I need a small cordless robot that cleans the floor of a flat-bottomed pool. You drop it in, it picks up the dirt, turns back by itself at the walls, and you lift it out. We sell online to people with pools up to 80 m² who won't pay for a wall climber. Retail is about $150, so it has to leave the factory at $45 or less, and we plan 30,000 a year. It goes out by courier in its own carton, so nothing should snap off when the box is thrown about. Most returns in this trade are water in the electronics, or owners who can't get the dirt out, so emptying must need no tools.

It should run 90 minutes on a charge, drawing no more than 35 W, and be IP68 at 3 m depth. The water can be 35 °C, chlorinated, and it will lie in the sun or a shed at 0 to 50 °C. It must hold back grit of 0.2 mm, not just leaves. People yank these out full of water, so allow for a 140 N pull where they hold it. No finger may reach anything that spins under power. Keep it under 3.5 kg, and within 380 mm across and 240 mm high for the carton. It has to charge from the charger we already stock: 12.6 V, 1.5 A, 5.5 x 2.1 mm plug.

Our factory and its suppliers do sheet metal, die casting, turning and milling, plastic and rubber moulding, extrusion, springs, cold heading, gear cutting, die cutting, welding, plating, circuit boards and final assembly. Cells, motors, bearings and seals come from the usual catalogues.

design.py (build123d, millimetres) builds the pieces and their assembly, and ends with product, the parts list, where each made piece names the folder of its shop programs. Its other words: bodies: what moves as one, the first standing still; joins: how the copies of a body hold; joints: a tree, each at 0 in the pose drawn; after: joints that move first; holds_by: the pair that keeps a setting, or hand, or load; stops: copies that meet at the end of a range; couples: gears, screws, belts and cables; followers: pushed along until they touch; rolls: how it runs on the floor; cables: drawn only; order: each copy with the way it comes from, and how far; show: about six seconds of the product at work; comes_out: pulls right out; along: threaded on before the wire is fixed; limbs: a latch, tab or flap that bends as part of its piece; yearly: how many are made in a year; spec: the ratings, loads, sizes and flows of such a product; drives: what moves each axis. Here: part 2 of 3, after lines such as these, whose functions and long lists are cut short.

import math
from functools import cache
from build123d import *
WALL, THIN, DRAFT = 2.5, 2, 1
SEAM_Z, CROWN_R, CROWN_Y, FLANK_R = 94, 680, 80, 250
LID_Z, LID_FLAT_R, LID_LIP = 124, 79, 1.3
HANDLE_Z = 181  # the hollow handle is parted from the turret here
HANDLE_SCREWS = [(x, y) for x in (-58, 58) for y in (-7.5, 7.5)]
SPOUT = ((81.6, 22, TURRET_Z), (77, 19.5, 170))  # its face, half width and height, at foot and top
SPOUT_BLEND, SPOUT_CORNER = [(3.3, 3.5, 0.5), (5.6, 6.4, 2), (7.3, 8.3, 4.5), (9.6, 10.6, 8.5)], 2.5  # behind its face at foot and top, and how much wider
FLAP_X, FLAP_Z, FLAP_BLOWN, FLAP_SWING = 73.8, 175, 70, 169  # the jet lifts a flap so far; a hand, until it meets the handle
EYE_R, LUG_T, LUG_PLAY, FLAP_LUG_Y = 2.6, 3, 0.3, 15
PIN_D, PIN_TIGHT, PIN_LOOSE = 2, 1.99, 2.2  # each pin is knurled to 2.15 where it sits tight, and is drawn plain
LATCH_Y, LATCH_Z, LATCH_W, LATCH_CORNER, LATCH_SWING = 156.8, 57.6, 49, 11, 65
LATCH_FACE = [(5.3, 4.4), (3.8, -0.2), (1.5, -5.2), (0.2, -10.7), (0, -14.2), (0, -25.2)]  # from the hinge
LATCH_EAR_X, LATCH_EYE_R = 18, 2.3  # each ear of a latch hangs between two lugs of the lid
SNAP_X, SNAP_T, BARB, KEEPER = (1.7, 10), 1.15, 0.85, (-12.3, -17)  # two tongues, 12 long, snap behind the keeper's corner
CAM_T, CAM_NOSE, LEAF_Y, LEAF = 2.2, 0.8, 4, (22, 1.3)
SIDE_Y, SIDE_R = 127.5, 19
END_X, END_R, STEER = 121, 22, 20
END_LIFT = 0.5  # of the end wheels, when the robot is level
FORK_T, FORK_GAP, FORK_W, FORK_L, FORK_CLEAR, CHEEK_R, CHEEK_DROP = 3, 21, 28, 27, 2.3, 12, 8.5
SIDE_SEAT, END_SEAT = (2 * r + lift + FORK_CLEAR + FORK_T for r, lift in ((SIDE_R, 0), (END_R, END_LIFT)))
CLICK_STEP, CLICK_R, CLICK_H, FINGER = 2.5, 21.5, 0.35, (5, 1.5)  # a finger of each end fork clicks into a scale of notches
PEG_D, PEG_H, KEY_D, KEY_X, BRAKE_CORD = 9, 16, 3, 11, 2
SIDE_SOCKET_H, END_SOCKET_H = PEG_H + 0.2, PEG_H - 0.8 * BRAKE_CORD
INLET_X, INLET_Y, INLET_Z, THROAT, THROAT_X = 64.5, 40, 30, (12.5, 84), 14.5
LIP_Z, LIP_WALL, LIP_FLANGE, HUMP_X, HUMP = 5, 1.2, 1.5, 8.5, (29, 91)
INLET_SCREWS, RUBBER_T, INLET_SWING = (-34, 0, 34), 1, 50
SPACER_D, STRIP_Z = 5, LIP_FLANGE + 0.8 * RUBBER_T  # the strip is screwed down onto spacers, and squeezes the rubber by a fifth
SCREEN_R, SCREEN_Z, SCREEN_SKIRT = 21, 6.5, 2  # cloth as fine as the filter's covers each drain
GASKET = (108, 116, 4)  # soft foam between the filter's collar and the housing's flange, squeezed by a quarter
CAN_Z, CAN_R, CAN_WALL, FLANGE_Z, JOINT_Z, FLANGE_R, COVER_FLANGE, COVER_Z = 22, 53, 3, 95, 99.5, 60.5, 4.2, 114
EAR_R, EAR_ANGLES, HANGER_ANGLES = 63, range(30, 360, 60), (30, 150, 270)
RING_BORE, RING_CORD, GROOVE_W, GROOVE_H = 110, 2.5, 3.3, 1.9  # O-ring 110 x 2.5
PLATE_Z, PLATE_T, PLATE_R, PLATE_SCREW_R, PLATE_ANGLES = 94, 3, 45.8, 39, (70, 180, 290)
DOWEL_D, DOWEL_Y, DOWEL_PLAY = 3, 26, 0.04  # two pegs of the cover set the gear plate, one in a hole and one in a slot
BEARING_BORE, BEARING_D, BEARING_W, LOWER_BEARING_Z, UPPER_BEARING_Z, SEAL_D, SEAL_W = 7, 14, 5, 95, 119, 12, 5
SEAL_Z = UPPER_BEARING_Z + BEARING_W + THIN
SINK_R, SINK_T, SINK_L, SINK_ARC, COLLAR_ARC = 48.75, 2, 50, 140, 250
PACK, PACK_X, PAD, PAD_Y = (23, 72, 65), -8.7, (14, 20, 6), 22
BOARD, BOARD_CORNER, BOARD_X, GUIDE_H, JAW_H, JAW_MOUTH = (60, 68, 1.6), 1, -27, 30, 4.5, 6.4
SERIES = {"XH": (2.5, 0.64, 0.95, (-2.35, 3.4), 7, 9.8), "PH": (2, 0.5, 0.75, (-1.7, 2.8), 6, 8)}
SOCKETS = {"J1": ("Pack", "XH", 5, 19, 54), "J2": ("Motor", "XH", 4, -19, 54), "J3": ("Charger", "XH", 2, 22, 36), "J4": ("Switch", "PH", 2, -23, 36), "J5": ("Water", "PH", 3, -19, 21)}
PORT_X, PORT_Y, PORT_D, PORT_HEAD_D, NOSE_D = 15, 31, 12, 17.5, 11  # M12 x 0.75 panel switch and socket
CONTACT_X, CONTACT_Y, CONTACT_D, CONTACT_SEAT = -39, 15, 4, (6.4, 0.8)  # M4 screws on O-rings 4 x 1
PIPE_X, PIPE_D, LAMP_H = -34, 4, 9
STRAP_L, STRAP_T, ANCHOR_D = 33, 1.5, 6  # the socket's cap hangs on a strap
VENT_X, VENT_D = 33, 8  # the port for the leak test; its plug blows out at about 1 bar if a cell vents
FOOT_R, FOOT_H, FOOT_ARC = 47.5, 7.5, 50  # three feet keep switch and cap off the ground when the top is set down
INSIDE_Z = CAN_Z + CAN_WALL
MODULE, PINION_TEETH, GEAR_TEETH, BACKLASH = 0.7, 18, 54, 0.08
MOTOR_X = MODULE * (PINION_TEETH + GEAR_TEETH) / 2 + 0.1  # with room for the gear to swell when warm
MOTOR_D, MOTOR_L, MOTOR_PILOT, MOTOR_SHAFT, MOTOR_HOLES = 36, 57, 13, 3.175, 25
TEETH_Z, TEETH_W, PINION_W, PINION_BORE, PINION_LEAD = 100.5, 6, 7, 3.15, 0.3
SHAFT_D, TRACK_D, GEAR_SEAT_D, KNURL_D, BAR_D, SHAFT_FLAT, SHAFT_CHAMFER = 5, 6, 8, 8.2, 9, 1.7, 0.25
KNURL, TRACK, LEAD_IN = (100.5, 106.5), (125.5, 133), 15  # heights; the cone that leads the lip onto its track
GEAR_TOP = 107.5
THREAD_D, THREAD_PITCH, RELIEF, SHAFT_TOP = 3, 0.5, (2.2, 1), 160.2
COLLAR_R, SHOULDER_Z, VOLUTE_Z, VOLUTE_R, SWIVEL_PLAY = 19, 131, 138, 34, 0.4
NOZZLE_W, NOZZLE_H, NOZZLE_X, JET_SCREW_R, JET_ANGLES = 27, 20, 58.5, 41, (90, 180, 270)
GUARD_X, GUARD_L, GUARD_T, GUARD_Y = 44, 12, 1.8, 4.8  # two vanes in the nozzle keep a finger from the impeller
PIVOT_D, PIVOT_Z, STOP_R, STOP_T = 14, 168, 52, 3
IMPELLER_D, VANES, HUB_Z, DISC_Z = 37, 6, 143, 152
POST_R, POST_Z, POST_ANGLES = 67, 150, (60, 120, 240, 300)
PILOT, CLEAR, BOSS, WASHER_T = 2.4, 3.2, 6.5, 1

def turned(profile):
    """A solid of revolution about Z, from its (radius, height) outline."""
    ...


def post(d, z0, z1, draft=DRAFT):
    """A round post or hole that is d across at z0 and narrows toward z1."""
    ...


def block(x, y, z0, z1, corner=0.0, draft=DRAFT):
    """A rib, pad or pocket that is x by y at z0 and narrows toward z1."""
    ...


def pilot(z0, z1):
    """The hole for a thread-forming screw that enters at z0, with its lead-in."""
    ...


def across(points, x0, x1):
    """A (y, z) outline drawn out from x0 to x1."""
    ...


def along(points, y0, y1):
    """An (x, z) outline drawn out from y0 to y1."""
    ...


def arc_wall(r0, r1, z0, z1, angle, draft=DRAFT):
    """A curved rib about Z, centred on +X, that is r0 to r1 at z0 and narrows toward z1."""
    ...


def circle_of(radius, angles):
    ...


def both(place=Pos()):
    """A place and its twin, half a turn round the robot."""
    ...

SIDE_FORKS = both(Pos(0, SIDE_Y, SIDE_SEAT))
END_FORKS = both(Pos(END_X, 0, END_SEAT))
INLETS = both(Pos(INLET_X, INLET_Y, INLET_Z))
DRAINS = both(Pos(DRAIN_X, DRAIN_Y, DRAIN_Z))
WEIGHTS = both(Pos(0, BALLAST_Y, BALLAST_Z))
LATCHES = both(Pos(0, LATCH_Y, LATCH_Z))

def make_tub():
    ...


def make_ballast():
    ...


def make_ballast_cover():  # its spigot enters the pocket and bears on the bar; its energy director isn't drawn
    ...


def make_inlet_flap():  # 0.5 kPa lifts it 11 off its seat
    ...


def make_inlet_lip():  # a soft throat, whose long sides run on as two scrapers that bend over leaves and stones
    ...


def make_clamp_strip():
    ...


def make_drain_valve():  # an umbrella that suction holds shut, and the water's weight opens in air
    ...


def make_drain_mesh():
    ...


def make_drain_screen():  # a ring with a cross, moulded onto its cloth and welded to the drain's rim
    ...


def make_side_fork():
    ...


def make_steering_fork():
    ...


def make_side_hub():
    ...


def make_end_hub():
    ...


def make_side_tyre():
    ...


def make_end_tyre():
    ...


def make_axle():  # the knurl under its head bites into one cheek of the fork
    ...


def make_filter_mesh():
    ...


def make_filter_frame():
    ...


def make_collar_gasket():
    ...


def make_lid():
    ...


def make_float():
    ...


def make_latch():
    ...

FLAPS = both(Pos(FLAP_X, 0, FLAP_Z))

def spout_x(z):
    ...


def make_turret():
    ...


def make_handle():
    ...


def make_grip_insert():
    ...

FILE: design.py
def flap_back(z):
    """The flap's back, from its hinge."""
    return spout_x(z + FLAP_Z) + 0.05 - FLAP_X


@cache
def make_outlet_flap():
    (_, w0, z0), (_, w1, z1) = SPOUT
    foot, top = z0 + 0.6 - FLAP_Z, z1 + 0.4 - FLAP_Z
    with BuildPart() as flap:
        # A plate that is crowned across, and turned out at its foot
        for z, thick in ((top + 1, 2), (foot + 5, 2), (foot - 1, 4.2)):
            with BuildSketch(Plane.XY.offset(z)):
                with BuildLine():
                    x, w = flap_back(z), w0 + 1
                    Polyline((x + thick, w), (x, w), (x, -w), (x + thick, -w))
                    ThreePointArc((x + thick, -w), (x + thick + 1.3, 0), (x + thick, w))
                make_face()
        loft(ruled=True)
        with BuildSketch(Plane.YZ) as front:
            Polygon((-w0, foot), (w0, foot), (w1, top), (-w1, top), align=None)
            fillet(front.vertices(), SPOUT_CORNER)
        extrude(amount=15, taper=3, mode=Mode.INTERSECT)
        arm_y = FLAP_LUG_Y - LUG_T - LUG_PLAY
        with BuildSketch(*[Plane.XZ.offset(y) for y in (-arm_y, arm_y)]):
            Circle(EYE_R - 0.2)
            Polygon((-1.3, -2), (flap_back(top) + 0.1, top + 0.1), (flap_back(top) + 0.5, top - 2), (flap_back(top) + 2.6, top - 2), (flap_back(top) + 2.4, top + 1), (2.2, 0.9), align=None)
            Circle(PIN_TIGHT / 2, mode=Mode.SUBTRACT)
        extrude(amount=LUG_T / 2, both=True)
    return flap.part


# ---- Pump


def volute_plan(wall, reach):
    """The jet head from above: a round chamber and one radial nozzle."""
    with BuildSketch() as plan:
        Circle(VOLUTE_R + wall)
        Rectangle(reach, NOZZLE_W + 2 * wall, align=(Align.MIN, Align.CENTER))
        fillet(plan.vertices().filter_by(lambda v: 0 < v.X < VOLUTE_R), 8 - wall)
    return plan.sketch


def jet_ears():
    with BuildSketch() as ears:
        with PolarLocations(JET_SCREW_R - 3, len(JET_ANGLES), JET_ANGLES[0], 270):
            SlotCenterToCenter(6, 8)
    return ears.sketch


def make_jet_head():
    ceiling = VOLUTE_Z + NOZZLE_H
    with BuildPart() as head:
        extrude(Pos(0, 0, VOLUTE_Z) * volute_plan(THIN, NOZZLE_X), NOZZLE_H + THIN, taper=DRAFT)
        extrude(Pos(0, 0, VOLUTE_Z) * jet_ears(), WALL, taper=3)
        add(turned([(0, ceiling), (PIVOT_D / 2 + 0.05, ceiling), (PIVOT_D / 2 - 0.1, PIVOT_Z - 0.6), (PIVOT_D / 2 - 0.7, PIVOT_Z), (0, PIVOT_Z)]))
        extrude(Pos(0, 0, VOLUTE_Z) * volute_plan(0, NOZZLE_X + 5), NOZZLE_H, taper=DRAFT, mode=Mode.SUBTRACT)
        add(post(PIVOT_D - 2 * THIN, ceiling, PIVOT_Z - THIN), mode=Mode.SUBTRACT)
        with Locations([(GUARD_X, y) for y in (-GUARD_Y, GUARD_Y)]):
            add(block(GUARD_L, GUARD_T, ceiling, VOLUTE_Z + 0.5, 0.6, 0.6))
        add(along([(NOZZLE_X + 0.5, VOLUTE_Z - 1), (NOZZLE_X + 9, VOLUTE_Z - 1), (NOZZLE_X + 9, PIVOT_Z), (NOZZLE_X - 2.5, PIVOT_Z)], -20, 20), mode=Mode.SUBTRACT)
        with Locations(circle_of(JET_SCREW_R, JET_ANGLES)):
            add(post(CLEAR, VOLUTE_Z, VOLUTE_Z + WALL, 0), mode=Mode.SUBTRACT)
    return head.part


def make_swivel_plate():
    bore, under = COLLAR_R + SWIVEL_PLAY, VOLUTE_Z - THIN
    with BuildPart() as plate:
        extrude(Pos(0, 0, under) * volute_plan(THIN, NOZZLE_X), THIN)
        extrude(Pos(0, 0, under) * jet_ears(), THIN)
        add(post(2 * (bore + 2.2), under, SHOULDER_Z))
        add(turned([(0, SHOULDER_Z), (bore + 0.6, SHOULDER_Z), (bore + 0.1, SHOULDER_Z + 0.5), (bore, VOLUTE_Z), (0, VOLUTE_Z)]), mode=Mode.SUBTRACT)
        # A spigot centres the head; the tab under the nozzle meets the lid's stops.
        add(turned([(VOLUTE_R - 1.8, VOLUTE_Z), (VOLUTE_R - 0.15, VOLUTE_Z), (VOLUTE_R - 0.5, VOLUTE_Z + 1.2), (VOLUTE_R - 1.6, VOLUTE_Z + 1.2)]) - Pos(VOLUTE_R) * block(30, NOZZLE_W + 12, under, VOLUTE_Z + 3, draft=0))
        with Locations((STOP_R, 0)):
            add(block(9, STOP_T + 0.4, under, LID_Z + 3, 0.8))
        with Locations(circle_of(JET_SCREW_R, JET_ANGLES)):
            add(post(BOSS - 0.3, under, VOLUTE_Z - 8))
            add(pilot(VOLUTE_Z, VOLUTE_Z - 8), mode=Mode.SUBTRACT)
    return plate.part


def make_impeller():
    tip, low = IMPELLER_D / 2, VOLUTE_Z + 0.8
    with BuildPart() as impeller:
        add([post(IMPELLER_D, DISC_Z, DISC_Z + THIN, 3), post(SHAFT_D + 5, DISC_Z, HUB_Z)])
        # Radial vanes pump alike in both directions.
        vane = along([(4, DISC_Z), (4, HUB_Z + 2), (tip - 6, low), (tip - 0.5, low), (tip - 0.2, DISC_Z)], -1, 1) & block(60, 1.9, DISC_Z, low)
        with PolarLocations(0, VANES):
            add(vane)
        with BuildSketch(Plane.XY.offset(HUB_Z)):
            Circle(SHAFT_D / 2 + 0.2)
            split(bisect_by=Plane.YZ.offset(SHAFT_FLAT + 0.2), keep=Keep.BOTTOM)
        extrude(amount=DISC_Z + THIN - HUB_Z, taper=0.55, mode=Mode.SUBTRACT)
    return impeller.part


NECK_Z = DISC_Z + THIN + 0.1  # the nut clamps its washer to this shoulder, and the flat drives the impeller


CONE_Z = TRACK[1] + round((TRACK_D - SHAFT_D) / 2 / math.tan(math.radians(LEAD_IN)), 1)
# Half sections of the shaft's two ends, from the collar outward
GEAR_END = [
    (BAR_D / 2, GEAR_TOP), (GEAR_SEAT_D / 2, GEAR_TOP), (GEAR_SEAT_D / 2, KNURL[1]), (KNURL_D / 2, KNURL[1]), (KNURL_D / 2, KNURL[0]), (GEAR_SEAT_D / 2, KNURL[0]),
    (GEAR_SEAT_D / 2, LOWER_BEARING_Z + BEARING_W), (BEARING_BORE / 2, LOWER_BEARING_Z + BEARING_W), (BEARING_BORE / 2, LOWER_BEARING_Z + SHAFT_CHAMFER), (BEARING_BORE / 2 - SHAFT_CHAMFER, LOWER_BEARING_Z),
]
PUMP_END = [
    (BAR_D / 2, UPPER_BEARING_Z), (BEARING_BORE / 2, UPPER_BEARING_Z), (BEARING_BORE / 2, TRACK[0] - 1), (TRACK_D / 2, TRACK[0]), (TRACK_D / 2, TRACK[1]), (SHAFT_D / 2, CONE_Z),
    (SHAFT_D / 2, NECK_Z - SHAFT_CHAMFER), (SHAFT_D / 2 - SHAFT_CHAMFER, NECK_Z), (RELIEF[0] / 2, NECK_Z), (RELIEF[0] / 2, NECK_Z + RELIEF[1]),
    (THREAD_D / 2, NECK_Z + RELIEF[1]), (THREAD_D / 2, SHAFT_TOP - THREAD_PITCH), (THREAD_D / 2 - THREAD_PITCH, SHAFT_TOP),
]


def make_shaft():
    with BuildPart() as shaft:
        with BuildSketch(Plane.XZ):
            Polygon((0, LOWER_BEARING_Z), *GEAR_END[::-1], *PUMP_END, (0, SHAFT_TOP), align=None)
        revolve(axis=Axis.Z)
        with Locations((SHAFT_FLAT, 0, HUB_Z)):
            Box(SHAFT_D, SHAFT_D, SHAFT_TOP - HUB_Z, align=(Align.MIN, Align.CENTER, Align.MIN), mode=Mode.SUBTRACT)
    return shaft.part


def involute_gear(teeth):
    """The outline of a 20 degree spur gear, with a tooth on +X."""
    pitch = MODULE * teeth / 2
    base, root, tip = pitch * math.cos(math.radians(20)), pitch - 1.25 * MODULE, pitch + MODULE
    involute = lambda r: math.tan(a := math.acos(min(base / r, 1))) - a
    half = lambda r: (math.pi * MODULE / 2 - BACKLASH) / (2 * pitch) + involute(pitch) - involute(r)
    at = lambda r, angle: (r * math.cos(angle), r * math.sin(angle))
    start, step, edges = max(base, root), 2 * math.pi / teeth, []
    for k in range(teeth):
        for side in (-1, 1):
            flank = [at(r, k * step + side * half(r)) for r in (start, (start + tip) / 2, tip)]
            edges.append(Edge.make_three_point_arc(*flank))
            if start > root:
                edges.append(Edge.make_line(at(root, k * step + side * half(root)), flank[0]))
        edges.append(Edge.make_line(at(tip, k * step - half(tip)), at(tip, k * step + half(tip))))
        edges.append(Edge.make_line(at(root, k * step + half(root)), at(root, (k + 1) * step - half(root))))
    return Face(Wire(edges))


def make_gear():
    low, high, rim = TEETH_Z, GEAR_TOP, MODULE * GEAR_TEETH / 2 - 3
    bore, middle = GEAR_SEAT_D / 2, TEETH_Z + TEETH_W / 2
    with BuildPart() as gear:
        extrude(Pos(0, 0, TEETH_Z) * involute_gear(GEAR_TEETH), TEETH_W, dir=(0, 0, 1))
        add([post(2 * rim, TEETH_Z, middle - 1.2, 3), post(2 * rim, TEETH_Z + TEETH_W, middle + 1.2, 3)], mode=Mode.SUBTRACT)
        # The hub is pressed over the shaft's knurl, up to its collar.
        add(turned([(0, low), (bore + 2.4, low), (bore + 2.5, middle), (bore + 2.4, high), (0, high)]))
        add(turned([(0, low), (bore + 0.15, low), (bore, low + 0.4), (bore, high - 0.4), (bore + 0.15, high), (0, high)]), mode=Mode.SUBTRACT)
    return gear.part


def make_pinion():
    with BuildPart() as pinion:
        extrude(involute_gear(PINION_TEETH), PINION_W, dir=(0, 0, 1))
        with Locations((0, 0, PINION_W)):
            CounterSinkHole(PINION_BORE / 2, PINION_BORE / 2 + PINION_LEAD, counter_sink_angle=90)
    return pinion.part


# ---- Sealed unit

PORTS = [Pos(PORT_X, side * PORT_Y, CAN_Z) for side in (-1, 1)]
CONTACTS = [Pos(CONTACT_X, side * CONTACT_Y, CAN_Z) for side in (-1, 1)]
ANCHOR = PORTS[0] * Pos(0, STRAP_L, -2)
VENT = Pos(VENT_X, 0, CAN_Z)
DOWELS = [(0, side * DOWEL_Y) for side in (1, -1)]
MOTOR_SCREWS = [(MOTOR_X, side * MOTOR_HOLES / 2) for side in (-1, 1)]
BOARD_MIDDLE = BOARD_X - BOARD[2] / 2


def flange_plan():
    with BuildSketch() as plan:
        Circle(FLANGE_R)
        with PolarLocations(EAR_R - 3, len(EAR_ANGLES), EAR_ANGLES[0]):
            SlotCenterToCenter(6, 9)
        fillet(plan.vertices().filter_by(lambda v: abs(math.hypot(v.X, v.Y) - FLANGE_R) < 0.01 and abs(v.Y) > 1), 2)
    return plan.sketch


def make_housing():
    inner, lean = CAN_R - CAN_WALL, 1.3
    with BuildPart() as housing:
        add(turned([(0, CAN_Z), (CAN_R - lean, CAN_Z), (CAN_R, FLANGE_Z), (0, FLANGE_Z)]))
        fillet(housing.edges().sort_by(Axis.Z)[0], 4)
        extrude(Pos(0, 0, JOINT_Z) * flange_plan(), FLANGE_Z - JOINT_Z, taper=DRAFT)
        add(turned([(0, INSIDE_Z), (inner - lean - 1, INSIDE_Z), (inner - lean, INSIDE_Z + 1), (inner, JOINT_Z - 0.6), (inner + 0.6, JOINT_Z), (0, JOINT_Z)]), mode=Mode.SUBTRACT)
        with Locations((0, 0, JOINT_Z)):
            groove = (RING_BORE + RING_CORD - GROOVE_W) / 2
            add(turned([(groove, 0), (groove, -GROOVE_H), (groove + GROOVE_W, -GROOVE_H), (groove + GROOVE_W, 0)]), mode=Mode.SUBTRACT)
        with Locations(circle_of(EAR_R, EAR_ANGLES)):
            add(post(CLEAR + 0.15, JOINT_Z, FLANGE_Z), mode=Mode.SUBTRACT)
        # The pack's cradle, the heat sink's rests, the key that clocks the cover, and the board's guides with their stays
        ribs = [Pos(PACK_X + x * (PACK[0] / 2 + 1.1), y * 38) * block(1.9, 28, INSIDE_Z, INSIDE_Z + 25, draft=0.6) for x in (-1, 1) for y in (-1, 1)]
        ribs += [Pos(PACK_X, y * (PACK[1] / 2 + 8.2)) * block(1.9, 16, INSIDE_Z, INSIDE_Z + 25, draft=0.6) for y in (-1, 1)]
        ribs += [place * block(8, 1.9, INSIDE_Z, PLATE_Z - SINK_L - 0.3, draft=0.6) for place in circle_of(inner - 0.5, (-20, 20))]
        ribs += [Pos(-inner) * block(7, 3, INSIDE_Z, JOINT_Z - 1, draft=0.55)]
        ribs += [Pos(BOARD_MIDDLE, y * (BOARD[0] / 2 + 7)) * block(1.9, 12, INSIDE_Z, INSIDE_Z + GUIDE_H - 2, draft=0.6) for y in (-1, 1)]
        add([rib & post(2 * inner + 0.2, CAN_Z, JOINT_Z, 0) for rib in ribs])
        with Locations([(BOARD_MIDDLE, y * (BOARD[0] / 2 - 0.1)) for y in (-1, 1)]):
            add(block(BOARD[2] + 4.4, 5, INSIDE_Z, INSIDE_Z + GUIDE_H, 0.6, 0.55))
        with Locations((BOARD_MIDDLE, 0)):
            add(block(BOARD[2] + 0.8, BOARD[0] + 0.9, INSIDE_Z + GUIDE_H, INSIDE_Z, draft=0.55), mode=Mode.SUBTRACT)
        # Feet, and the blind boss for the cap's strap
        with PolarLocations(0, 3):
            add(arc_wall(FOOT_R - 2.2, FOOT_R, CAN_Z, CAN_Z - FOOT_H, FOOT_ARC))
        with Locations(ANCHOR):
            add([post(ANCHOR_D + 3, 2, 0), post(ANCHOR_D, 0, 0.2 - STRAP_T), post(BOSS, 2 + CAN_WALL, 10.5)])
            add(pilot(0.2 - STRAP_T, 8), mode=Mode.SUBTRACT)
        # Holes in the floor, with seats for their O-rings
        with Locations(PORTS):
            add([post(PORT_D + 0.2, 0, CAN_WALL, 0), post(PORT_D + 3.9, 0, 1.15, 0)], mode=Mode.SUBTRACT)
        with Locations(CONTACTS):
            add([post(CONTACT_D + 0.2, 0, CAN_WALL, 0), post(CONTACT_SEAT[0], 0, CONTACT_SEAT[1], 0)], mode=Mode.SUBTRACT)
        with Locations((PIPE_X, 0)):
            add(post(PIPE_D + 0.3, CAN_Z, INSIDE_Z, 0), mode=Mode.SUBTRACT)
        with Locations(VENT):
            add(turned([(0, 0), (VENT_D / 2 + 0.4, 0), (VENT_D / 2, 0.5), (VENT_D / 2, CAN_WALL), (0, CAN_WALL)]), mode=Mode.SUBTRACT)
    return housing.part


def make_housing_cover():
    inner, ceiling, seat, web = PLATE_R + 0.3, COVER_Z - CAN_WALL, BEARING_D / 2 - 0.04, UPPER_BEARING_Z + BEARING_W
    spigot, gland = CAN_R - CAN_WALL - 0.25, SEAL_D / 2 - 0.05
    with BuildPart() as cover:
        add(post(2 * spigot - 0.4, JOINT_Z, COVER_Z, 2))
        fillet(cover.edges().sort_by(Axis.Z)[-1], 4)
        extrude(Pos(0, 0, JOINT_Z + COVER_FLANGE) * flange_plan(), -COVER_FLANGE, taper=-DRAFT)
        # The spigot centres the housing, whose key enters its notch.
        add(turned([(0, FLANGE_Z), (spigot - 0.7, FLANGE_Z), (spigot - 0.1, FLANGE_Z + 0.7), (spigot, JOINT_Z), (0, JOINT_Z)]))
        add(turned([(0, FLANGE_Z), (inner + 0.5, FLANGE_Z), (inner + 0.03, FLANGE_Z + 0.5), (inner - 0.25, ceiling - 1), (inner - 1.2, ceiling), (0, ceiling)]), mode=Mode.SUBTRACT)
        add(across([(-2.6, FLANGE_Z), (-1.1, FLANGE_Z + 2.2), (-1, JOINT_Z - 0.5), (1, JOINT_Z - 0.5), (1.1, FLANGE_Z + 2.2), (2.6, FLANGE_Z)], -CAN_R, 1 - inner), mode=Mode.SUBTRACT)
        # Ribs bear the water's pressure, stay the tower, and keep the inflow from swirling.
        rib = [(SEAL_D / 2 + 2, COVER_Z), (PLATE_R - 2, COVER_Z), (PLATE_R - 3, COVER_Z + 4), (22, COVER_Z + 4), (SEAL_D / 2 + 2, web)]
        with PolarLocations(0, len(EAR_ANGLES)):
            add(along(rib, -1, 1) & block(2 * CAN_R, 1.9, COVER_Z, SEAL_Z))
        # The tower holds the upper bearing and the shaft seal.
        tower, top, mouth = BEARING_D / 2 + 2.8, SEAL_Z + SEAL_W, BEARING_D / 2 + 0.4
        add(turned([(0, COVER_Z), (tower + 0.2, COVER_Z), (tower, web), (gland + 2.6, SEAL_Z + 1), (gland + 2.5, top), (0, top)]))
        add(turned([(0, ceiling), (mouth + 0.2, ceiling), (mouth, UPPER_BEARING_Z - 0.5), (seat, UPPER_BEARING_Z + 0.4), (seat, web), (5.3, web), (5.2, SEAL_Z - 1), (5.3, SEAL_Z), (gland, SEAL_Z), (gland, top - 0.6), (gland + 0.4, top), (0, top)]), mode=Mode.SUBTRACT)
        with Locations(DOWELS):
            peg = DOWEL_D / 2
            add([post(DOWEL_D + 1.4, ceiling, PLATE_Z + PLATE_T + 0.3, 0.6), turned([(0, PLATE_Z + 0.4), (peg - 0.5, PLATE_Z + 0.4), (peg, PLATE_Z + 1.1), (peg, ceiling), (0, ceiling)])])
        with Locations(circle_of(PLATE_SCREW_R, PLATE_ANGLES)):
            add(post(BOSS + 0.3, ceiling, PLATE_Z + PLATE_T))
            add(pilot(PLATE_Z + PLATE_T, ceiling - 0.5), mode=Mode.SUBTRACT)
        # Six bosses for the housing's screws; three run on as posts, by which the unit hangs under the lid.
        for angle in EAR_ANGLES:
            top = LID_Z - WALL if angle in HANGER_ANGLES else JOINT_Z + 10
            with Locations(circle_of(EAR_R, [angle])):
                add(post(BOSS + 0.5, JOINT_Z + COVER_FLANGE, top, 0.8))
                add([pilot(JOINT_Z, JOINT_Z + 5), pilot(top, JOINT_Z + 4)], mode=Mode.SUBTRACT)
    return cover.part


def make_gear_plate():
    top, seat, floor, mouth = PLATE_Z + PLATE_T, BEARING_D / 2 + 0.02, LOWER_BEARING_Z - 0.1, LOWER_BEARING_Z + BEARING_W
    with BuildPart() as plate:
        add(turned([(0, PLATE_Z), (PLATE_R, PLATE_Z), (PLATE_R, top - 0.5), (PLATE_R - 0.5, top), (0, top)]))
        # The lower bearing's seat is blind, so that nothing drips onto the pack.
        add([post(BEARING_D + 4.5, top, mouth), post(BEARING_D + 0.2, PLATE_Z, PLATE_Z - 1.5, 10)])
        add(turned([(0, floor - 0.6), (5.4, floor - 0.6), (5.5, floor), (seat, floor), (seat, mouth - 0.5), (seat + 0.5, mouth), (0, mouth)]), mode=Mode.SUBTRACT)
        with BuildSketch(Plane.XY.offset(PLATE_Z)):
            with Locations(DOWELS[0]):
                Circle((DOWEL_D + DOWEL_PLAY) / 2)
            with Locations(DOWELS[1]):
                SlotCenterToCenter(1, DOWEL_D + DOWEL_PLAY, 90)
        extrude(amount=PLATE_T, mode=Mode.SUBTRACT)
        with Locations((MOTOR_X, 0)):
            add(turned([(0, PLATE_Z), (MOTOR_PILOT / 2 + 0.45, PLATE_Z), (MOTOR_PILOT / 2 + 0.05, PLATE_Z + 0.4), (MOTOR_PILOT / 2 + 0.05, top), (0, top)]), mode=Mode.SUBTRACT)
        with Locations(MOTOR_SCREWS, circle_of(PLATE_SCREW_R, PLATE_ANGLES)):
            add(post(CLEAR + 0.2, PLATE_Z, top, 0), mode=Mode.SUBTRACT)
        # Two flared jaws catch the board's upper edge within 2.4 to either side; its guides let it lean 1.1.
        grip, flare = BOARD[2] / 2 + 0.15, JAW_MOUTH / 2
        jaw = [(grip, PLATE_Z), (grip + 0.05, PLATE_Z - 1.6), (flare, PLATE_Z - JAW_H), (flare + 0.6, PLATE_Z - JAW_H), (flare + 0.7, PLATE_Z)]
        with Locations([Pos(BOARD_MIDDLE) * place for place in both()]):
            add(along(jaw, -8, 8) & block(20, 14, PLATE_Z, PLATE_Z - JAW_H))
        with Locations((BOARD_MIDDLE, 0)):
            add(block(3, 12, PLATE_Z, INSIDE_Z + BOARD[1] + 0.6))
    return plate.part


def heat_sink_section():
    """A collar that is bonded round the motor with a heat-conducting adhesive, and a shoe that follows the housing's wall."""
    with BuildSketch() as section:
        for x, r, arc in ((MOTOR_X, (MOTOR_D + SINK_T) / 2 + 0.04, COLLAR_ARC), (0, SINK_R - SINK_T / 2, SINK_ARC)):
            with Locations((x, 0)):
                SlotArc(Edge.make_circle(r, start_angle=-arc / 2, end_angle=arc / 2), SINK_T)
        with Locations((SINK_R - SINK_T - 0.9, 0)):
            Rectangle(4, 10)
        fillet(section.vertices().filter_by(lambda v: math.isclose(abs(v.Y), 5)), 0.8)
    return section.sketch


def make_heat_sink():
    with BuildPart() as sink:
        extrude(heat_sink_section(), SINK_L, dir=(0, 0, 1))
    return sink.part


def make_vent_plug():  # hollow toward the water, whose pressure tightens it
    r = VENT_D / 2 + 0.3
    with BuildPart() as plug:
        with BuildSketch(Plane.XZ):
            Polygon((r - 2, -1.5), (r + 2.2, -1.5), (r + 2.2, 0), (r, 0), (r, CAN_WALL), (r + 0.3, CAN_WALL + 0.3), (r - 0.8, CAN_WALL + 2), (0, CAN_WALL + 2), (0, CAN_WALL), (r - 2.1, CAN_WALL), align=None)
        revolve(axis=Axis.Z)
    return plug.part


def make_battery_pad():
    with BuildPart() as pad:
        with BuildSketch():
            RectangleRounded(*PAD[:2], 2)
        extrude(amount=PAD[2])
    return pad.part


def make_light_pipe():
    top = CAN_WALL + LAMP_H + PIPE_D / 2
    with BuildPart() as pipe:
        add([post(PIPE_D + 0.05, CAN_WALL, 0), post(2 * PIPE_D, CAN_WALL, CAN_WALL + 1.5, 3), post(PIPE_D, CAN_WALL, top)])
        # A face at 45 degrees turns the lamp's light down.
        add(along([(-PIPE_D, top - 1.3 * PIPE_D), (PIPE_D, top + 0.7 * PIPE_D), (-PIPE_D, top + PIPE_D)], -PIPE_D, PIPE_D), mode=Mode.SUBTRACT)
    return pipe.part


def make_socket_cap():
    bore = NOSE_D / 2 - 0.2
    with BuildPart() as cap:
        add(post(NOSE_D + 3.6, 0, -4.6, 2))
        with BuildSketch(Plane.XY.offset(-4.6)):
            with Locations((0, -7)):
                SlotCenterToCenter(5, 7, 90)
        extrude(amount=1.5)
        with BuildSketch():
            Rectangle(5, STRAP_L, align=(Align.CENTER, Align.MIN))
            with Locations((0, STRAP_L)):
                Circle(ANCHOR_D / 2 + 3)
                Circle(ANCHOR_D / 2 + 0.1, mode=Mode.SUBTRACT)
        extrude(amount=-STRAP_T)
        # A bead snaps into the groove of the socket's nose.
        add(turned([(0, 0), (bore + 0.2, 0), (bore - 0.3, -0.4), (bore - 0.3, -0.9), (bore, -1.3), (bore, -3.1), (0, -3.1)]), mode=Mode.SUBTRACT)
    return cap.part


def pin_places(socket):
    """The pins of a socket on the board, from pin 1 on."""
    _, series, pins, u, v = SOCKETS[socket]
    return [(u, v + (k - (pins - 1) / 2) * SERIES[series][0]) for k in range(pins)]


def make_control_board():
    with BuildPart() as board:
        with BuildSketch():
            RectangleRounded(*BOARD[:2], BOARD_CORNER, align=(Align.CENTER, Align.MIN))
            for socket, (_, series, *_) in SOCKETS.items():
                with Locations(pin_places(socket)):
                    Circle(SERIES[series][2] / 2, mode=Mode.SUBTRACT)
        extrude(amount=BOARD[2])
    return board.part


# ---- Bought parts


def revolved(profile):
    with BuildPart() as part:
        add(turned(profile))
    return part.part


def tube(bore, outside, height):
    return revolved([(bore / 2, 0), (outside / 2, 0), (outside / 2, height), (bore / 2, height)])


def pan_screw(d, length, head, height, point):
    with BuildPart() as screw:
        add(turned([(0, -length), (point[0] / 2, -length), (d / 2, point[1] - length), (d / 2, 0), (head / 2, 0), (head / 2, 1.3), (0.31 * head, height), (0, height)]))
        with Locations((0, 0, height), Pos(0, 0, height) * Rot(0, 0, 90)):
            Box(2.8, 0.6, 2.4, mode=Mode.SUBTRACT)
    return screw.part


def make_tapping_screw(length):
    return pan_screw(2.9, length, 5.5, 2.4, (0.6, 2.3))


def make_machine_screw(d, length):
    return pan_screw(d, length, *{3: (5.6, 2.4), 4: (8, 3.1)}[d], (0.77 * d, 0.12 * d))


def make_dowel(d, length):
    return revolved([(0, 0), (0.4 * d, 0), (d / 2, d / 10), (d / 2, length - d / 10), (0.4 * d, length), (0, length)])


def make_nut(d, flats, height, crown=0.0):
    with BuildPart() as nut:
        with BuildSketch():
            RegularPolygon(flats / 2, 6, major_radius=False)
        extrude(amount=height)
        if crown:
            add(post(flats - 0.4, height, height + crown, 15))
        Hole(d / 2)
    return nut.part


def make_o_ring(bore, cord):
    with BuildPart() as seal:
        Torus((bore + cord) / 2, cord / 2)
    return seal.part


def make_shaft_seal():
    r, out = TRACK_D / 2, SEAL_D / 2
    return revolved([(r, 0), (out, 0), (out, SEAL_W), (out - 1, SEAL_W), (out - 1, 1.5), (r + 1.2, 1.5), (r + 1.2, 4), (r, 4), (r, 3), (r + 0.4, 2), (r, 0.8)])


def make_motor():
    with BuildPart() as motor:
        add([post(MOTOR_D, 0, -MOTOR_L, 0), post(MOTOR_PILOT, 4.5, -MOTOR_L - 4, 0)])
        with Locations([(0, y, -MOTOR_L) for y in (-14, 14)]):
            Box(4, 0.6, 5, align=(Align.CENTER, Align.CENTER, Align.MAX))
        with Locations([(0, y) for _, y in MOTOR_SCREWS]):
            add(post(3, 0, -5, 0), mode=Mode.SUBTRACT)
        add([post(MOTOR_SHAFT + 0.1, 5, -MOTOR_L - 3, 0), post(24, -7, 15 - MOTOR_L, 0)], mode=Mode.SUBTRACT)
    return motor.part


def make_motor_rotor():
    with BuildPart() as rotor:
        add([post(MOTOR_SHAFT, TEETH_Z + PINION_W - PLATE_Z, -MOTOR_L - 2.8, 0), post(23, -7.2, 15.2 - MOTOR_L, 0)])
    return rotor.part


def make_battery():
    with BuildPart() as pack:
        Box(*PACK, align=(Align.CENTER, Align.CENTER, Align.MIN))
        fillet(pack.edges().filter_by(Axis.Y), 5)
    return pack.part


def panel_body(outside):
    """An M12 panel part: its flange bears at z = 0, and two solder tags stand on its body."""
    with BuildPart() as part:
        add(turned([*outside, (PORT_HEAD_D / 2 - 0.6, -2), (PORT_HEAD_D / 2, -1.4), (PORT_HEAD_D / 2, 0), (PORT_D / 2, 0), (PORT_D / 2, 10), (5, 10), (5, 15), (0, 15)]))
        with Locations([(x, 0, 15) for x in (-3, 3)]):
            Box(0.5, 2.8, 4, align=(Align.CENTER, Align.CENTER, Align.MIN))
    return part.part


def make_switch():
    return panel_body([(0, -4.5), (3.8, -4.5), (4.5, -3.8), (4.5, -2)])


def make_charging_socket():
    return panel_body([(0, -4), (1, -4), (1, 5), (2.8, 5), (2.8, -5), (NOSE_D / 2 - 0.4, -5), (NOSE_D / 2, -4.6), (NOSE_D / 2, -3.3), (NOSE_D / 2 - 0.5, -3.1), (NOSE_D / 2 - 0.5, -2)])


def plug_shape(socket, play):
    """A plug's housing with its key rib, on the socket's pins."""
    _, series, pins, _, _ = SOCKETS[socket]
    pitch, _, _, (near, far), _, mated = SERIES[series]
    body = Pos((near + far) / 2) * block(far - near - 1.6 + play, (pins + 0.3) * pitch + play, 2, mated, draft=0)
    return body + Pos(near + 0.6) * block(1.2, 1 + play, 2, mated, draft=0)


def make_header(socket):
    _, series, pins, _, _ = SOCKETS[socket]
    pitch, pin, _, (near, far), height, _ = SERIES[series]
    with BuildPart() as part:
        add(Pos((near + far) / 2) * block(far - near, (pins + 1) * pitch - 0.1, 0, height, draft=0))
        add(plug_shape(socket, 0.04), mode=Mode.SUBTRACT)
        with GridLocations(0, pitch, 1, pins):
            add(post(pin, -3.4, height - 1, 0))
    return part.part


def make_plug(socket):
    _, series, pins, _, _ = SOCKETS[socket]
    pitch, pin, *_, mated = SERIES[series]
    with BuildPart() as part:
        add(plug_shape(socket, 0))
        with GridLocations(0, pitch, 1, pins):
            add([post(pin, 0, mated, 0), post(0.64 * pitch, mated - 1.5, mated, 0)], mode=Mode.SUBTRACT)
    return part.part


def make_ring_terminal():
    with BuildPart() as terminal:
        with BuildSketch():
            Circle(CONTACT_D)
            Rectangle(3, 9, align=(Align.CENTER, Align.MIN))
            Circle(CONTACT_D / 2 + 0.15, mode=Mode.SUBTRACT)
        extrude(amount=0.6)
        with Locations((0, 7.2, 0)):
            Box(3, 3.6, 2.6, align=(Align.CENTER, Align.CENTER, Align.MIN))
    return terminal.part


# ---- Assembly

DOWN = Rot(180, 0, 0)
ON_AXLE = Rot(-90, 0, 0)
SIDE_AXLES = [place * Pos(0, 0, SIDE_R - SIDE_SEAT) * ON_AXLE for place in SIDE_FORKS]
END_AXLES = [place * Pos(0, 0, END_R + END_LIFT - END_SEAT) * ON_AXLE for place in END_FORKS]
SIDE_PEGS = [place * Pos(0, 0, SIDE_SOCKET_H) for place in SIDE_FORKS]
END_PEGS = [place * Pos(0, 0, PEG_H) for place in END_FORKS]
SCREENS = [place * Pos(0, 0, SCREEN_Z) for place in DRAINS]
ANCHOR_TOP = ANCHOR * Pos(0, 0, 0.2 - STRAP_T) * DOWN
FLAP_PIN_L, LATCH_PIN_L = 6, 10
BOARD_PLACE = Location(Plane((BOARD_X, 0, INSIDE_Z), x_dir=(0, -1, 0), z_dir=(-1, 0, 0)))
ON_BOARD = {socket: BOARD_PLACE * Pos(u, v, BOARD[2]) for socket, (*_, u, v) in SOCKETS.items()}

def lead(socket, pin, d, colour, way, end, heading):
    """A wire from one pin of a plug; points of its way that have no height keep the pin's."""
    start = (BOARD_PLACE * Pos(*pin_places(socket)[pin - 1], BOARD[2] + SERIES[SOCKETS[socket][1]][-1])).position
    points = [["lid", [*point, start.Z][:3]] for point in way]
    return {"d": d, "finish": f"{colour} plastic", "through": [["lid", list(start), [-1, 0, 0]], *points, ["lid", list(end), list(heading)]]}


def round_pack(side):
    """The way from the board's face round its edge, to the end of the pack."""
    return [(-41, side * 24), (-32, side * 34.5), (-20, side * 42)]


def pack_lead(pin, colour):
    z = INSIDE_Z + pin_places("J1")[pin - 1][1]
    return lead("J1", pin, 1.5, colour, round_pack(-1), (PACK_X, -PACK[1] / 2, z), (0, 1, 0))


def motor_lead(pin, colour):
    side, shift, z = (1 if pin < 3 else -1), 2 * pin - 5, PLATE_Z - MOTOR_L - 4
    way = round_pack(1) + [(4, 43), (26 + shift, 32 - shift, 62), (32 + shift, 22 - shift / 2, 38)] + [(36 + shift, 2, z - 3)] * (side < 0)
    return lead("J2", pin, 1.5, colour, way, (MOTOR_X + 2, side * 14, z + pin % 2 * 1.6), (-1, 0, 0) if side > 0 else (-0.7, -0.7, 0))


def port_lead(socket, pin, d, colour, side):
    return lead(socket, pin, d, colour, round_pack(side) + [(0, side * 41)], (PORT_X + 6 * pin - 9, side * PORT_Y, CAN_Z + 19), (0, 0, -1))


def contact_lead(pin, side):
    return lead("J5", pin, 1.1, "yellow", [(-43, side * 2 + 3, INSIDE_Z + 11), (-41, side * 1.5, INSIDE_Z + 4)], (CONTACT_X, side * (CONTACT_Y - 9), INSIDE_Z + 1.3), (0, side, 0))


if __name__ == "__main__":
    short, long, washer = make_tapping_screw(9.5), make_tapping_screw(13), tube(CLEAR, 15, WASHER_T)
    on_washer = Pos(0, 0, WASHER_T) * short
    side_tyre, end_tyre, side_fork, end_fork = make_side_tyre(), make_end_tyre(), make_side_fork(), make_steering_fork()
    inner_ring, outer_ring = tube(BEARING_BORE, 9.4, BEARING_W), tube(9.5, BEARING_D, BEARING_W)
    bearings = [Pos(0, 0, z) for z in (UPPER_BEARING_Z, LOWER_BEARING_Z)]
    assembly = Compound(children=[
        Pos() * make_tub(),  # Tub-1
        *[place * make_ballast() for place in WEIGHTS],  # Ballast
        *[place * make_ballast_cover() for place in WEIGHTS],  # Ballast cover
        *[place * washer for place in SIDE_PEGS + END_PEGS + [Pos(0, 0, NECK_Z), ANCHOR_TOP]],  # Wide washer
        *[place * make_inlet_lip() for place in INLETS],  # Inlet lip
        *[place * Pos(0, 0, LIP_FLANGE) * make_inlet_flap() for place in INLETS],  # Inlet flap
        *[place * Pos(0, 0, STRIP_Z) * make_clamp_strip() for place in INLETS],  # Clamp strip
        *[place * Pos(0, y, STRIP_Z + WALL) * short for place in INLETS for y in INLET_SCREWS],  # Strip screw
        *[place * make_drain_valve() for place in DRAINS],  # Drain valve
        *[place * make_drain_screen() for place in SCREENS],  # Drain screen
        *[place * make_drain_mesh() for place in SCREENS],  # Drain mesh
        *[place * side_fork for place in SIDE_FORKS],  # Side fork
        *[place * end_fork for place in END_FORKS],  # Steering fork
        *[place * Pos(0, 0, (END_SOCKET_H + PEG_H) / 2) * make_o_ring(PEG_D, BRAKE_CORD) for place in END_FORKS],  # Friction ring
        *[place * on_washer for place in SIDE_PEGS + END_PEGS],  # Fork screw
        *[place * make_side_hub() for place in SIDE_AXLES],  # Side hub
        *[place * make_end_hub() for place in END_AXLES],  # End hub
        *[place * side_tyre for place in SIDE_AXLES],  # Side tyre
        *[place * end_tyre for place in END_AXLES],  # End tyre
        *[place * Pos(0, 0, FORK_W / 2 - 0.15) * make_axle() for place in SIDE_AXLES + END_AXLES],  # Axle
        Pos() * make_filter_frame(),  # Filter frame-1
        Pos() * make_filter_mesh(),  # Filter mesh-1
        Pos() * make_lid(),  # Lid-1
        *[place * make_float() for place in both()],  # Float
        *[place * make_latch() for place in LATCHES],  # Latch
        *[place * Pos(x - LATCH_PIN_L / 2) * Rot(0, 90, 0) * make_dowel(PIN_D, LATCH_PIN_L) for place in LATCHES for x in (-LATCH_EAR_X, LATCH_EAR_X)],  # Latch pin
        Pos() * make_turret(),  # Turret-1
        Pos() * make_handle(),  # Handle-1
        Pos() * make_grip_insert(),  # Grip insert-1
        *[Pos(x, y, HANDLE_Z - WALL) * DOWN * short for x, y in HANDLE_SCREWS],  # Handle screw
        *[place * Pos(0, 0, POST_Z - WALL) * DOWN * long for place in circle_of(POST_R, POST_ANGLES)],  # Turret screw
        *[place * make_outlet_flap() for place in FLAPS],  # Outlet flap
        *[place * Pos(0, side * (FLAP_LUG_Y - LUG_T / 2 - 0.2) - FLAP_PIN_L / 2) * ON_AXLE * make_dowel(PIN_D, FLAP_PIN_L) for place in FLAPS for side in (-1, 1)],  # Flap pin
        Pos() * make_jet_head(),  # Jet head-1
        Pos() * make_swivel_plate(),  # Swivel plate-1
        *[place * Pos(0, 0, VOLUTE_Z + WALL) * short for place in circle_of(JET_SCREW_R, JET_ANGLES)],  # Jet head screw
        Pos() * make_impeller(),  # Impeller-1
        Pos(0, 0, NECK_Z + WASHER_T) * make_nut(THREAD_D, 5.5, 2.4, 1.6),  # Impeller nut-1
        Pos() * make_shaft(),  # Shaft-1
        Pos() * make_gear(),  # Gear-1
        *[place * inner_ring for place in bearings],  # Bearing inner ring
        *[place * outer_ring for place in bearings],  # Bearing outer ring
        Pos(0, 0, SEAL_Z) * make_shaft_seal(),  # Shaft seal-1
        Pos() * make_housing_cover(),  # Housing cover-1
        *[place * Pos(0, 0, LID_Z) * long for place in circle_of(EAR_R, HANGER_ANGLES)],  # Hanger screw
        Pos() * make_gear_plate(),  # Gear plate-1
        *[place * Pos(0, 0, PLATE_Z) * DOWN * short for place in circle_of(PLATE_SCREW_R, PLATE_ANGLES)],  # Plate screw
        Pos(MOTOR_X, 0, PLATE_Z) * make_motor(),  # Pump motor-1
        Pos(MOTOR_X, 0, PLATE_Z) * make_motor_rotor(),  # Pump motor rotor-1
        *[Pos(x, y, PLATE_Z + PLATE_T) * make_machine_screw(3, 6) for x, y in MOTOR_SCREWS],  # Motor screw
        Pos(MOTOR_X, 0, TEETH_Z + (TEETH_W - PINION_W) / 2) * Rot(0, 0, 180 / PINION_TEETH) * make_pinion(),  # Pinion-1
        Pos(0, 0, PLATE_Z - SINK_L) * make_heat_sink(),  # Heat sink-1
        Pos() * make_housing(),  # Housing-1
        Pos(0, 0, FLANGE_Z - GASKET[2]) * make_collar_gasket(),  # Collar gasket-1
        VENT * make_vent_plug(),  # Vent plug-1
        Pos(0, 0, JOINT_Z - GROOVE_H / 2) * make_o_ring(RING_BORE, RING_CORD),  # Housing O-ring-1
        *[place * Pos(0, 0, FLANGE_Z) * DOWN * long for place in circle_of(EAR_R, EAR_ANGLES)],  # Housing screw
        Pos(PACK_X, 0, INSIDE_Z) * make_battery(),  # Battery pack-1
        *[Pos(PACK_X, side * PAD_Y, INSIDE_Z + PACK[2] - 1) * make_battery_pad() for side in (-1, 1)],  # Battery pad
        BOARD_PLACE * make_control_board(),  # Control board-1
        ON_BOARD["J1"] * make_header("J1"),  # Pack header-1
        ON_BOARD["J1"] * make_plug("J1"),  # Pack plug-1
        ON_BOARD["J2"] * make_header("J2"),  # Motor header-1
        ON_BOARD["J2"] * make_plug("J2"),  # Motor plug-1
        ON_BOARD["J3"] * make_header("J3"),  # Charger header-1
        ON_BOARD["J3"] * make_plug("J3"),  # Charger plug-1
        ON_BOARD["J4"] * make_header("J4"),  # Switch header-1
        ON_BOARD["J4"] * make_plug("J4"),  # Switch plug-1
        ON_BOARD["J5"] * make_header("J5"),  # Water header-1
        ON_BOARD["J5"] * make_plug("J5"),  # Water plug-1
        PORTS[1] * make_switch(),  # Push switch-1
        PORTS[0] * make_charging_socket(),  # Charging socket-1
        PORTS[0] * Pos(0, 0, -2) * make_socket_cap(),  # Socket cap-1
        ANCHOR_TOP * on_washer,  # Strap screw-1
        *[place * Pos(0, 0, 0.575) * make_o_ring(PORT_D, 1.5) for place in PORTS],  # Port O-ring
        *[place * Pos(0, 0, CAN_WALL) * make_nut(PORT_D, 14, 2.5) for place in PORTS],  # Port nut
        *[place * DOWN * make_machine_screw(CONTACT_D, 10) for place in CONTACTS],  # Water contact
        *[place * Pos(0, 0, CONTACT_SEAT[1] / 2) * make_o_ring(CONTACT_D, 1) for place in CONTACTS],  # Contact O-ring
        *[place * Pos(0, 0, CAN_WALL) * Rot(0, 0, turn) * make_ring_terminal() for place, turn in zip(CONTACTS, (0, 180))],  # Ring terminal
        *[place * Pos(0, 0, CAN_WALL + 0.6) * make_nut(CONTACT_D, 7, 3.2, 1.8) for place in CONTACTS],  # Contact nut
        Pos(PIPE_X, 0, CAN_Z) * make_light_pipe(),  # Light pipe-1
    ])


def copies(name, *numbers):
    return [f"{name}-{number}" for number in numbers]


def made(name, material, finish, **more):
    return {name: {"folder": name.lower().replace(" ", "_"), "material": material, "finish": finish, **more}}


def bought(name, *pieces, **more):
    return {piece: {"bought": name, **more} for piece in pieces}


def put(names, way=None, travel=None):
    return {"put": names if isinstance(names, list) else [names], **({"from": way, "travel": travel} if way else {})}


def hinge(name, on, at, axis, **more):
    return {"name": name, "type": "hinge", "on": on, "moves": name, "at": list(at), "axis": axis, **more}


def thread(male, d, pitch, start, end):
    return {"male": male, "d": d, "pitch": pitch, "from": start, "to": end}


WHITE, DARK, BLACK = "#c9d5e4 plastic", "#25262e plastic", "#17181d plastic"
UP, UNDER, Y = [0, 0, 1], [0, 0, -1], [0, 1, 0]
STAINLESS = {"material": "stainless steel 316", "finish": "stainless steel"}
NITRILE = {"material": "rubber NBR", "finish": "black rubber"}
MOTOR = "RS-550 brushed DC motor 12 V 35 W 7500 rpm 0.035 N m, with suppression capacitors"
BEARING = "stainless ball bearing S687ZZ, 7 x 14 x 5"
PORT_THREAD = [thread(True, PORT_D, 0.75, [0, 0, 0], [0, 0, 10])]
HEADERS, PLUGS = ([f"{name} {kind}-1" for name, *_ in SOCKETS.values()] for kind in ("header", "plug"))
LEAF_MIDDLE, LEAF_ROOT = LATCH_Y - LEAF_Y - LEAF[1] / 2, LATCH_Z + 19.5
ENDS, SIDES = (("front", 1, 1), ("rear", 2, -1)), (("left", 1, 1), ("right", 2, -1))

product = {
    "name": "Cordless robotic pool cleaner",
    "yearly": 30000,
    "pieces": {
        **made("Tub", "ASA", DARK),
        **made("Ballast", "mild steel S235", "zinc steel"),
        **made("Ballast cover", "ASA", DARK),
        **made("Inlet lip", "TPE", BLACK),
        **made("Inlet flap", "rubber EPDM", "black rubber"),
        **made("Clamp strip", "ABS", DARK),
        **made("Drain valve", "silicone", "black rubber"),
        **made("Drain screen", "ASA", DARK),
        **made("Drain mesh", "fabric", "white plastic"),  # woven nylon with openings of 180 microns
        **made("Side fork", "PP", DARK),
        **made("Steering fork", "PP", DARK),
        **made("Side hub", "PP", BLACK),
        **made("End hub", "PP", BLACK),
        **made("Side tyre", "TPE", BLACK),
        **made("End tyre", "TPE", BLACK),
        **made("Axle", "stainless steel 316", "blackened steel"),
        **made("Filter frame", "PP", "grey plastic"),
        **made("Filter mesh", "fabric", "white plastic"),  # woven PP with openings of 180 microns, welded taut into a recess of the frame
        **made("Lid", "ASA", WHITE),
        **made("Float", "foam", "white plastic"),  # closed cells
        **made("Latch", "ASA", WHITE),
        **made("Turret", "ASA", WHITE),
        **made("Handle", "ASA", WHITE),
        **made("Grip insert", "ASA", WHITE),
        **made("Outlet flap", "ASA", WHITE),
        **made("Jet head", "ABS", "grey plastic"),
        **made("Swivel plate", "PP", "white plastic"),
        **made("Impeller", "PP-GF30", "blue plastic"),
        **made("Shaft", "stainless steel 316", "stainless steel", threads=[thread(True, THREAD_D, THREAD_PITCH, [0, 0, NECK_Z + RELIEF[1]], [0, 0, SHAFT_TOP])]),
        **made("Gear", "acetal (POM)", "white plastic"),
        **made("Pinion", "brass C360", "brass"),
        **made("Housing", "PC-ABS V0", "dark grey plastic"),
        **made("Housing cover", "PC-ABS V0", "dark grey plastic"),
        **made("Gear plate", "PBT-GF30", BLACK),
        **made("Heat sink", "aluminium 6063-T6", "aluminium"),
        **made("Collar gasket", "foam", "black rubber"),  # soft EPDM sponge with closed cells; 17 N squeeze it, and the latches draw the lid home
        **made("Vent plug", "silicone", "black rubber"),
        **made("Battery pad", "foam", "black rubber"),
        **made("Control board", "FR4", "green plastic"),
        **made("Socket cap", "silicone", "black rubber"),
        **made("Light pipe", "PC", "clear"),
        **bought("TAPPING 2.9x9.5", "Strap screw", "Strip screw", "Fork screw", "Handle screw", "Jet head screw", "Plate screw", **STAINLESS),
        **bought("TAPPING 2.9x13", "Turret screw", "Hanger screw", "Housing screw", **STAINLESS),
        **bought("ISO7045 M3x6", "Motor screw", **STAINLESS),  # bought with a thread-locking patch
        **bought("ISO7045 M4x10", "Water contact", **STAINLESS),
        **bought("ISO10511 M4", "Contact nut", **STAINLESS),
        **bought("ISO10511 M3", "Impeller nut", **STAINLESS),
        **bought("fender washer 3.2 x 15 x 1, A4", "Wide washer", grams=1.3, **STAINLESS),
        **bought(f"centre-knurled hinge pin {PIN_D} x {LATCH_PIN_L}, A4", "Latch pin", grams=0.25, **STAINLESS),
        **bought(f"end-knurled hinge pin {PIN_D} x {FLAP_PIN_L}, A4", "Flap pin", grams=0.15, **STAINLESS),
        **bought(BEARING, "Bearing inner ring", grams=1, material="stainless steel 420", finish="stainless steel"),
        **bought(BEARING, "Bearing outer ring", grams=2, material="stainless steel 420", finish="stainless steel"),
        **bought("twin-lip shaft seal 6 x 12 x 5, NBR, stainless spring, packed with grease", "Shaft seal", grams=1, **NITRILE),
        **bought(f"ORING {RING_BORE}x{RING_CORD}", "Housing O-ring", **NITRILE),
        **bought(f"ORING {PORT_D}x1.5", "Port O-ring", **NITRILE),
        **bought(f"ORING {CONTACT_D}x1", "Contact O-ring", **NITRILE),
        **bought(f"ORING {PEG_D}x{BRAKE_CORD}", "Friction ring", **NITRILE),
        **bought(MOTOR, "Pump motor", grams=150, material="steel", finish="zinc steel", threads=[thread(False, 3, 0.5, [0, y, 0], [0, y, -5]) for _, y in MOTOR_SCREWS]),
        **bought(MOTOR, "Pump motor rotor", grams=75, material="steel", finish="steel"),
        **bought("Li-ion battery pack 11.1 V 5 Ah, three 21700 cells, with protection board and thermistor", "Battery pack", grams=230, material="PVC", finish="blue plastic"),
        **bought("momentary push switch M12 IP68, 24 V 1 A", "Push switch", grams=9, threads=PORT_THREAD, **STAINLESS),
        **bought("charging socket 5.5 x 2.1, M12 IP68, 24 V 3 A", "Charging socket", grams=4, threads=PORT_THREAD, material="PA6", finish=BLACK),
        **bought("panel nut M12 x 0.75", "Port nut", grams=1.2, threads=[thread(False, PORT_D, 0.75, [0, 0, 0], [0, 0, 2.5])], **STAINLESS),
        **{f"{name} header": {"bought": f"JST B{pins}B-{series} header, {pins} tinned pins", "grams": 0.5, "material": "PA6", "finish": "white plastic"} for name, series, pins, _, _ in SOCKETS.values()},
        **{f"{name} plug": {"bought": f"JST {series} plug with {pins} crimp contacts", "grams": 0.5, "material": "PA6", "finish": "white plastic"} for name, series, pins, _, _ in SOCKETS.values()},
        **bought("crimp ring terminal M4, tinned", "Ring terminal", grams=0.3, material="copper", finish="zinc steel"),
    },
    "bodies": {
        "tub": ["Tub-1"],
        "lid": [
            *["Lid-1", "Turret-1", "Handle-1", "Grip insert-1", "Housing-1", "Housing cover-1", "Housing O-ring-1", "Gear plate-1", "Pump motor-1", "Shaft seal-1"],
            *["Battery pack-1", "Control board-1", "Push switch-1", "Charging socket-1", "Socket cap-1", "Light pipe-1", *HEADERS, *PLUGS],
            *["Heat sink-1", "Collar gasket-1", "Vent plug-1", "Wide washer-6", "Strap screw-1"],
            *[copy for name in ("Float", "Bearing outer ring", "Motor screw", "Battery pad", "Port O-ring", "Port nut", "Water contact", "Contact O-ring", "Ring terminal", "Contact nut") for copy in copies(name, 1, 2)],
            *copies("Handle screw", 1, 2, 3, 4), *copies("Turret screw", 1, 2, 3, 4), *copies("Hanger screw", 1, 2, 3), *copies("Plate screw", 1, 2, 3), *copies("Housing screw", *range(1, 7)),
        ],
        "impeller": ["Impeller-1", "Wide washer-5", "Impeller nut-1", "Shaft-1", "Gear-1", *copies("Bearing inner ring", 1, 2)],
        "motor": ["Pump motor rotor-1", "Pinion-1"],
        "jet head": ["Jet head-1", "Swivel plate-1", *copies("Jet head screw", 1, 2, 3)],
        **{f"{end} flap": [f"Outlet flap-{k}", *copies("Flap pin", 2 * k - 1, 2 * k)] for end, k, _ in ENDS},
        **{f"{side} latch": [f"Latch-{k}", *copies("Latch pin", 2 * k - 1, 2 * k)] for side, k, _ in SIDES},
        **{f"{end} fork": [f"Steering fork-{k}", f"Axle-{k + 2}", f"Friction ring-{k}", f"Wide washer-{k + 2}", f"Fork screw-{k + 2}"] for end, k, _ in ENDS},
        **{f"{end} wheel": [f"End hub-{k}", f"End tyre-{k}"] for end, k, _ in ENDS},
        **{f"{side} wheel": [f"Side hub-{k}", f"Side tyre-{k}"] for side, k, _ in SIDES},
    },
    "joins": [
        ["Filter frame-1", "Filter mesh-1", "weld"], ["Filter frame-1", "Tub-1", "rests"],
        ["Gear-1", "Shaft-1", "press"], ["Pinion-1", "Pump motor rotor-1", "press"], ["Shaft seal-1", "Housing cover-1", "press"],
        ["Bearing outer ring-1", "Housing cover-1", "press"], ["Heat sink-1", "Pump motor-1", "glue"],
        ["Light pipe-1", "Housing-1", "glue"], ["Collar gasket-1", "Housing-1", "glue"], ["Socket cap-1", "Charging socket-1", "snap"], ["Vent plug-1", "Housing-1", "snap"],
        # Each plug also clicks over two small ramps of its header
        *[join for header, plug in zip(HEADERS, PLUGS) for join in ([header, "Control board-1", "solder"], [plug, header, "press"])],
        *[[f"{foam}-{k}", base, "glue"] for foam, base in (("Battery pad", "Battery pack-1"), ("Float", "Lid-1")) for k in (1, 2)],
        *[join for k in (1, 2) for join in (
            [f"Bearing inner ring-{k}", "Shaft-1", "press"],
            [f"Side tyre-{k}", f"Side hub-{k}", "overmould"], [f"End tyre-{k}", f"End hub-{k}", "overmould"],
            [f"Axle-{k}", f"Side fork-{k}", "press"], [f"Axle-{k + 2}", f"Steering fork-{k}", "press"],
            [f"Drain valve-{k}", "Tub-1", "snap"], [f"Inlet lip-{k}", "Tub-1", "snap"], [f"Drain screen-{k}", f"Drain mesh-{k}", "overmould"],
            [f"Drain screen-{k}", "Tub-1", "weld"], [f"Ballast cover-{k}", "Tub-1", "weld"],
        )],
        *[[f"{pin}-{k}", f"{piece}-{(k + 1) // 2}", "press"] for pin, piece in (("Flap pin", "Outlet flap"), ("Latch pin", "Latch")) for k in range(1, 5)],
    ],
    "joints": [
        {"name": "lid", "type": "slide", "on": "tub", "moves": "lid", "at": [0, 0, SEAM_Z], "axis": UP, "range": [0, 90], "comes_out": True, "holds_by": "hand", "after": {f"{side} latch": LATCH_SWING for side, _, _ in SIDES}},
        hinge("impeller", "lid", (0, 0, DISC_Z), UP),
        hinge("motor", "lid", (MOTOR_X, 0, PLATE_Z), UP),
        hinge("jet head", "lid", (0, 0, SHOULDER_Z), UP, range=[0, 180], holds_by="load"),
        *[hinge(f"{end} flap", "lid", (way * FLAP_X, 0, FLAP_Z), [0, -way, 0], range=[0, FLAP_SWING], holds_by="load") for end, _, way in ENDS],
        *[hinge(f"{side} latch", "lid", (0, way * LATCH_Y, LATCH_Z), [way, 0, 0], range=[0, LATCH_SWING], holds_by=[f"Latch-{k}", "Tub-1"]) for side, k, way in SIDES],
        *[hinge(f"{end} fork", "tub", (way * END_X, 0, END_SEAT), UP, range=[-STEER, STEER], holds_by=[f"Friction ring-{k}", "Tub-1"]) for end, k, way in ENDS],
        *[hinge(f"{end} wheel", f"{end} fork", (way * END_X, 0, END_R + END_LIFT), Y) for end, _, way in ENDS],
        *[hinge(f"{side} wheel", "tub", (0, way * SIDE_Y, SIDE_R), Y) for side, _, way in SIDES],
    ],
    "stops": [
        *[{"joint": "jet head", "at": at, "between": ["Swivel plate-1", "Lid-1"]} for at in (0, 180)],
        *[{"joint": f"{end} fork", "at": at, "between": [f"Steering fork-{k}", "Tub-1"]} for end, k, _ in ENDS for at in (-STEER, STEER)],
        *[{"joint": f"{end} flap", "at": 0, "between": [f"Outlet flap-{k}", "Turret-1"]} for end, k, _ in ENDS],
        *[{"joint": f"{end} flap", "at": FLAP_SWING, "between": [f"Outlet flap-{k}", "Handle-1"]} for end, k, _ in ENDS],
        *[{"joint": f"{side} latch", "at": LATCH_SWING, "between": [f"Latch-{k}", "Lid-1"]} for side, k, _ in SIDES],
    ],
    "couples": [{"follows": "motor", "drive": "impeller", "ratio": -GEAR_TEETH / PINION_TEETH, "between": ["Pinion-1", "Gear-1"]}],
    # Flaps, tongues, leaves and fingers bend along their length, and don't turn about one line
    "limbs": [
        *[{"name": f"{end} inlet", "of": f"Inlet flap-{k}", "box": [[5, -50, -1], [26, 50, 3]], "at": [way * (INLET_X + 5), way * INLET_Y, INLET_Z + LIP_FLANGE + RUBBER_T], "axis": [0, -way, 0], "range": [0, INLET_SWING]} for end, k, way in ENDS],
        *[{"name": f"{end} finger", "of": f"Steering fork-{k}", "box": [[-CLICK_R - 3, -FINGER[0], -2], [-FORK_L / 2 - 0.2, FINGER[0], 1]], "at": [way * (END_X - FORK_L / 2), 0, END_SEAT - FINGER[1] / 2], "axis": [0, -way, 0], "range": [0, 3]} for end, k, way in ENDS],
        *[{"name": f"{side} tongue", "of": f"Latch-{k}", "box": [[-SNAP_X[1] - 0.5, -16, -30], [SNAP_X[1] + 0.5, -WALL - 0.3, -14.5]], "at": [0, way * (LATCH_Y - WALL), LATCH_Z + LATCH_FACE[-1][1] + SNAP_T], "axis": [way, 0, 0], "range": [0, 4.5]} for side, k, way in SIDES],
        *[{"name": f"{side} leaf", "of": "Lid-1", "box": [[-LEAF[0] / 2 - 0.5, way * LEAF_MIDDLE - 1.3, LATCH_Z - 5], [LEAF[0] / 2 + 0.5, way * LEAF_MIDDLE + 1.3, LEAF_ROOT]], "at": [0, way * LEAF_MIDDLE, LEAF_ROOT], "axis": [-way, 0, 0], "range": [0, 2]} for side, _, way in SIDES],
    ],
    "followers": [
        *[{"joint": limb, "between": [limb, "Tub-1"], "toward": -1} for limb in ("left tongue", "right tongue", "front finger", "rear finger")],
        *[{"joint": f"{side} leaf", "between": [f"{side} leaf", f"Latch-{k}"], "toward": -1} for side, k, _ in SIDES],
    ],
    "rolls": {"along": [1, 0, 0], "wheels": [[f"{end} wheel", f"End tyre-{k}"] for end, k, _ in ENDS] + [[f"{side} wheel", f"Side tyre-{k}"] for side, k, _ in SIDES]},
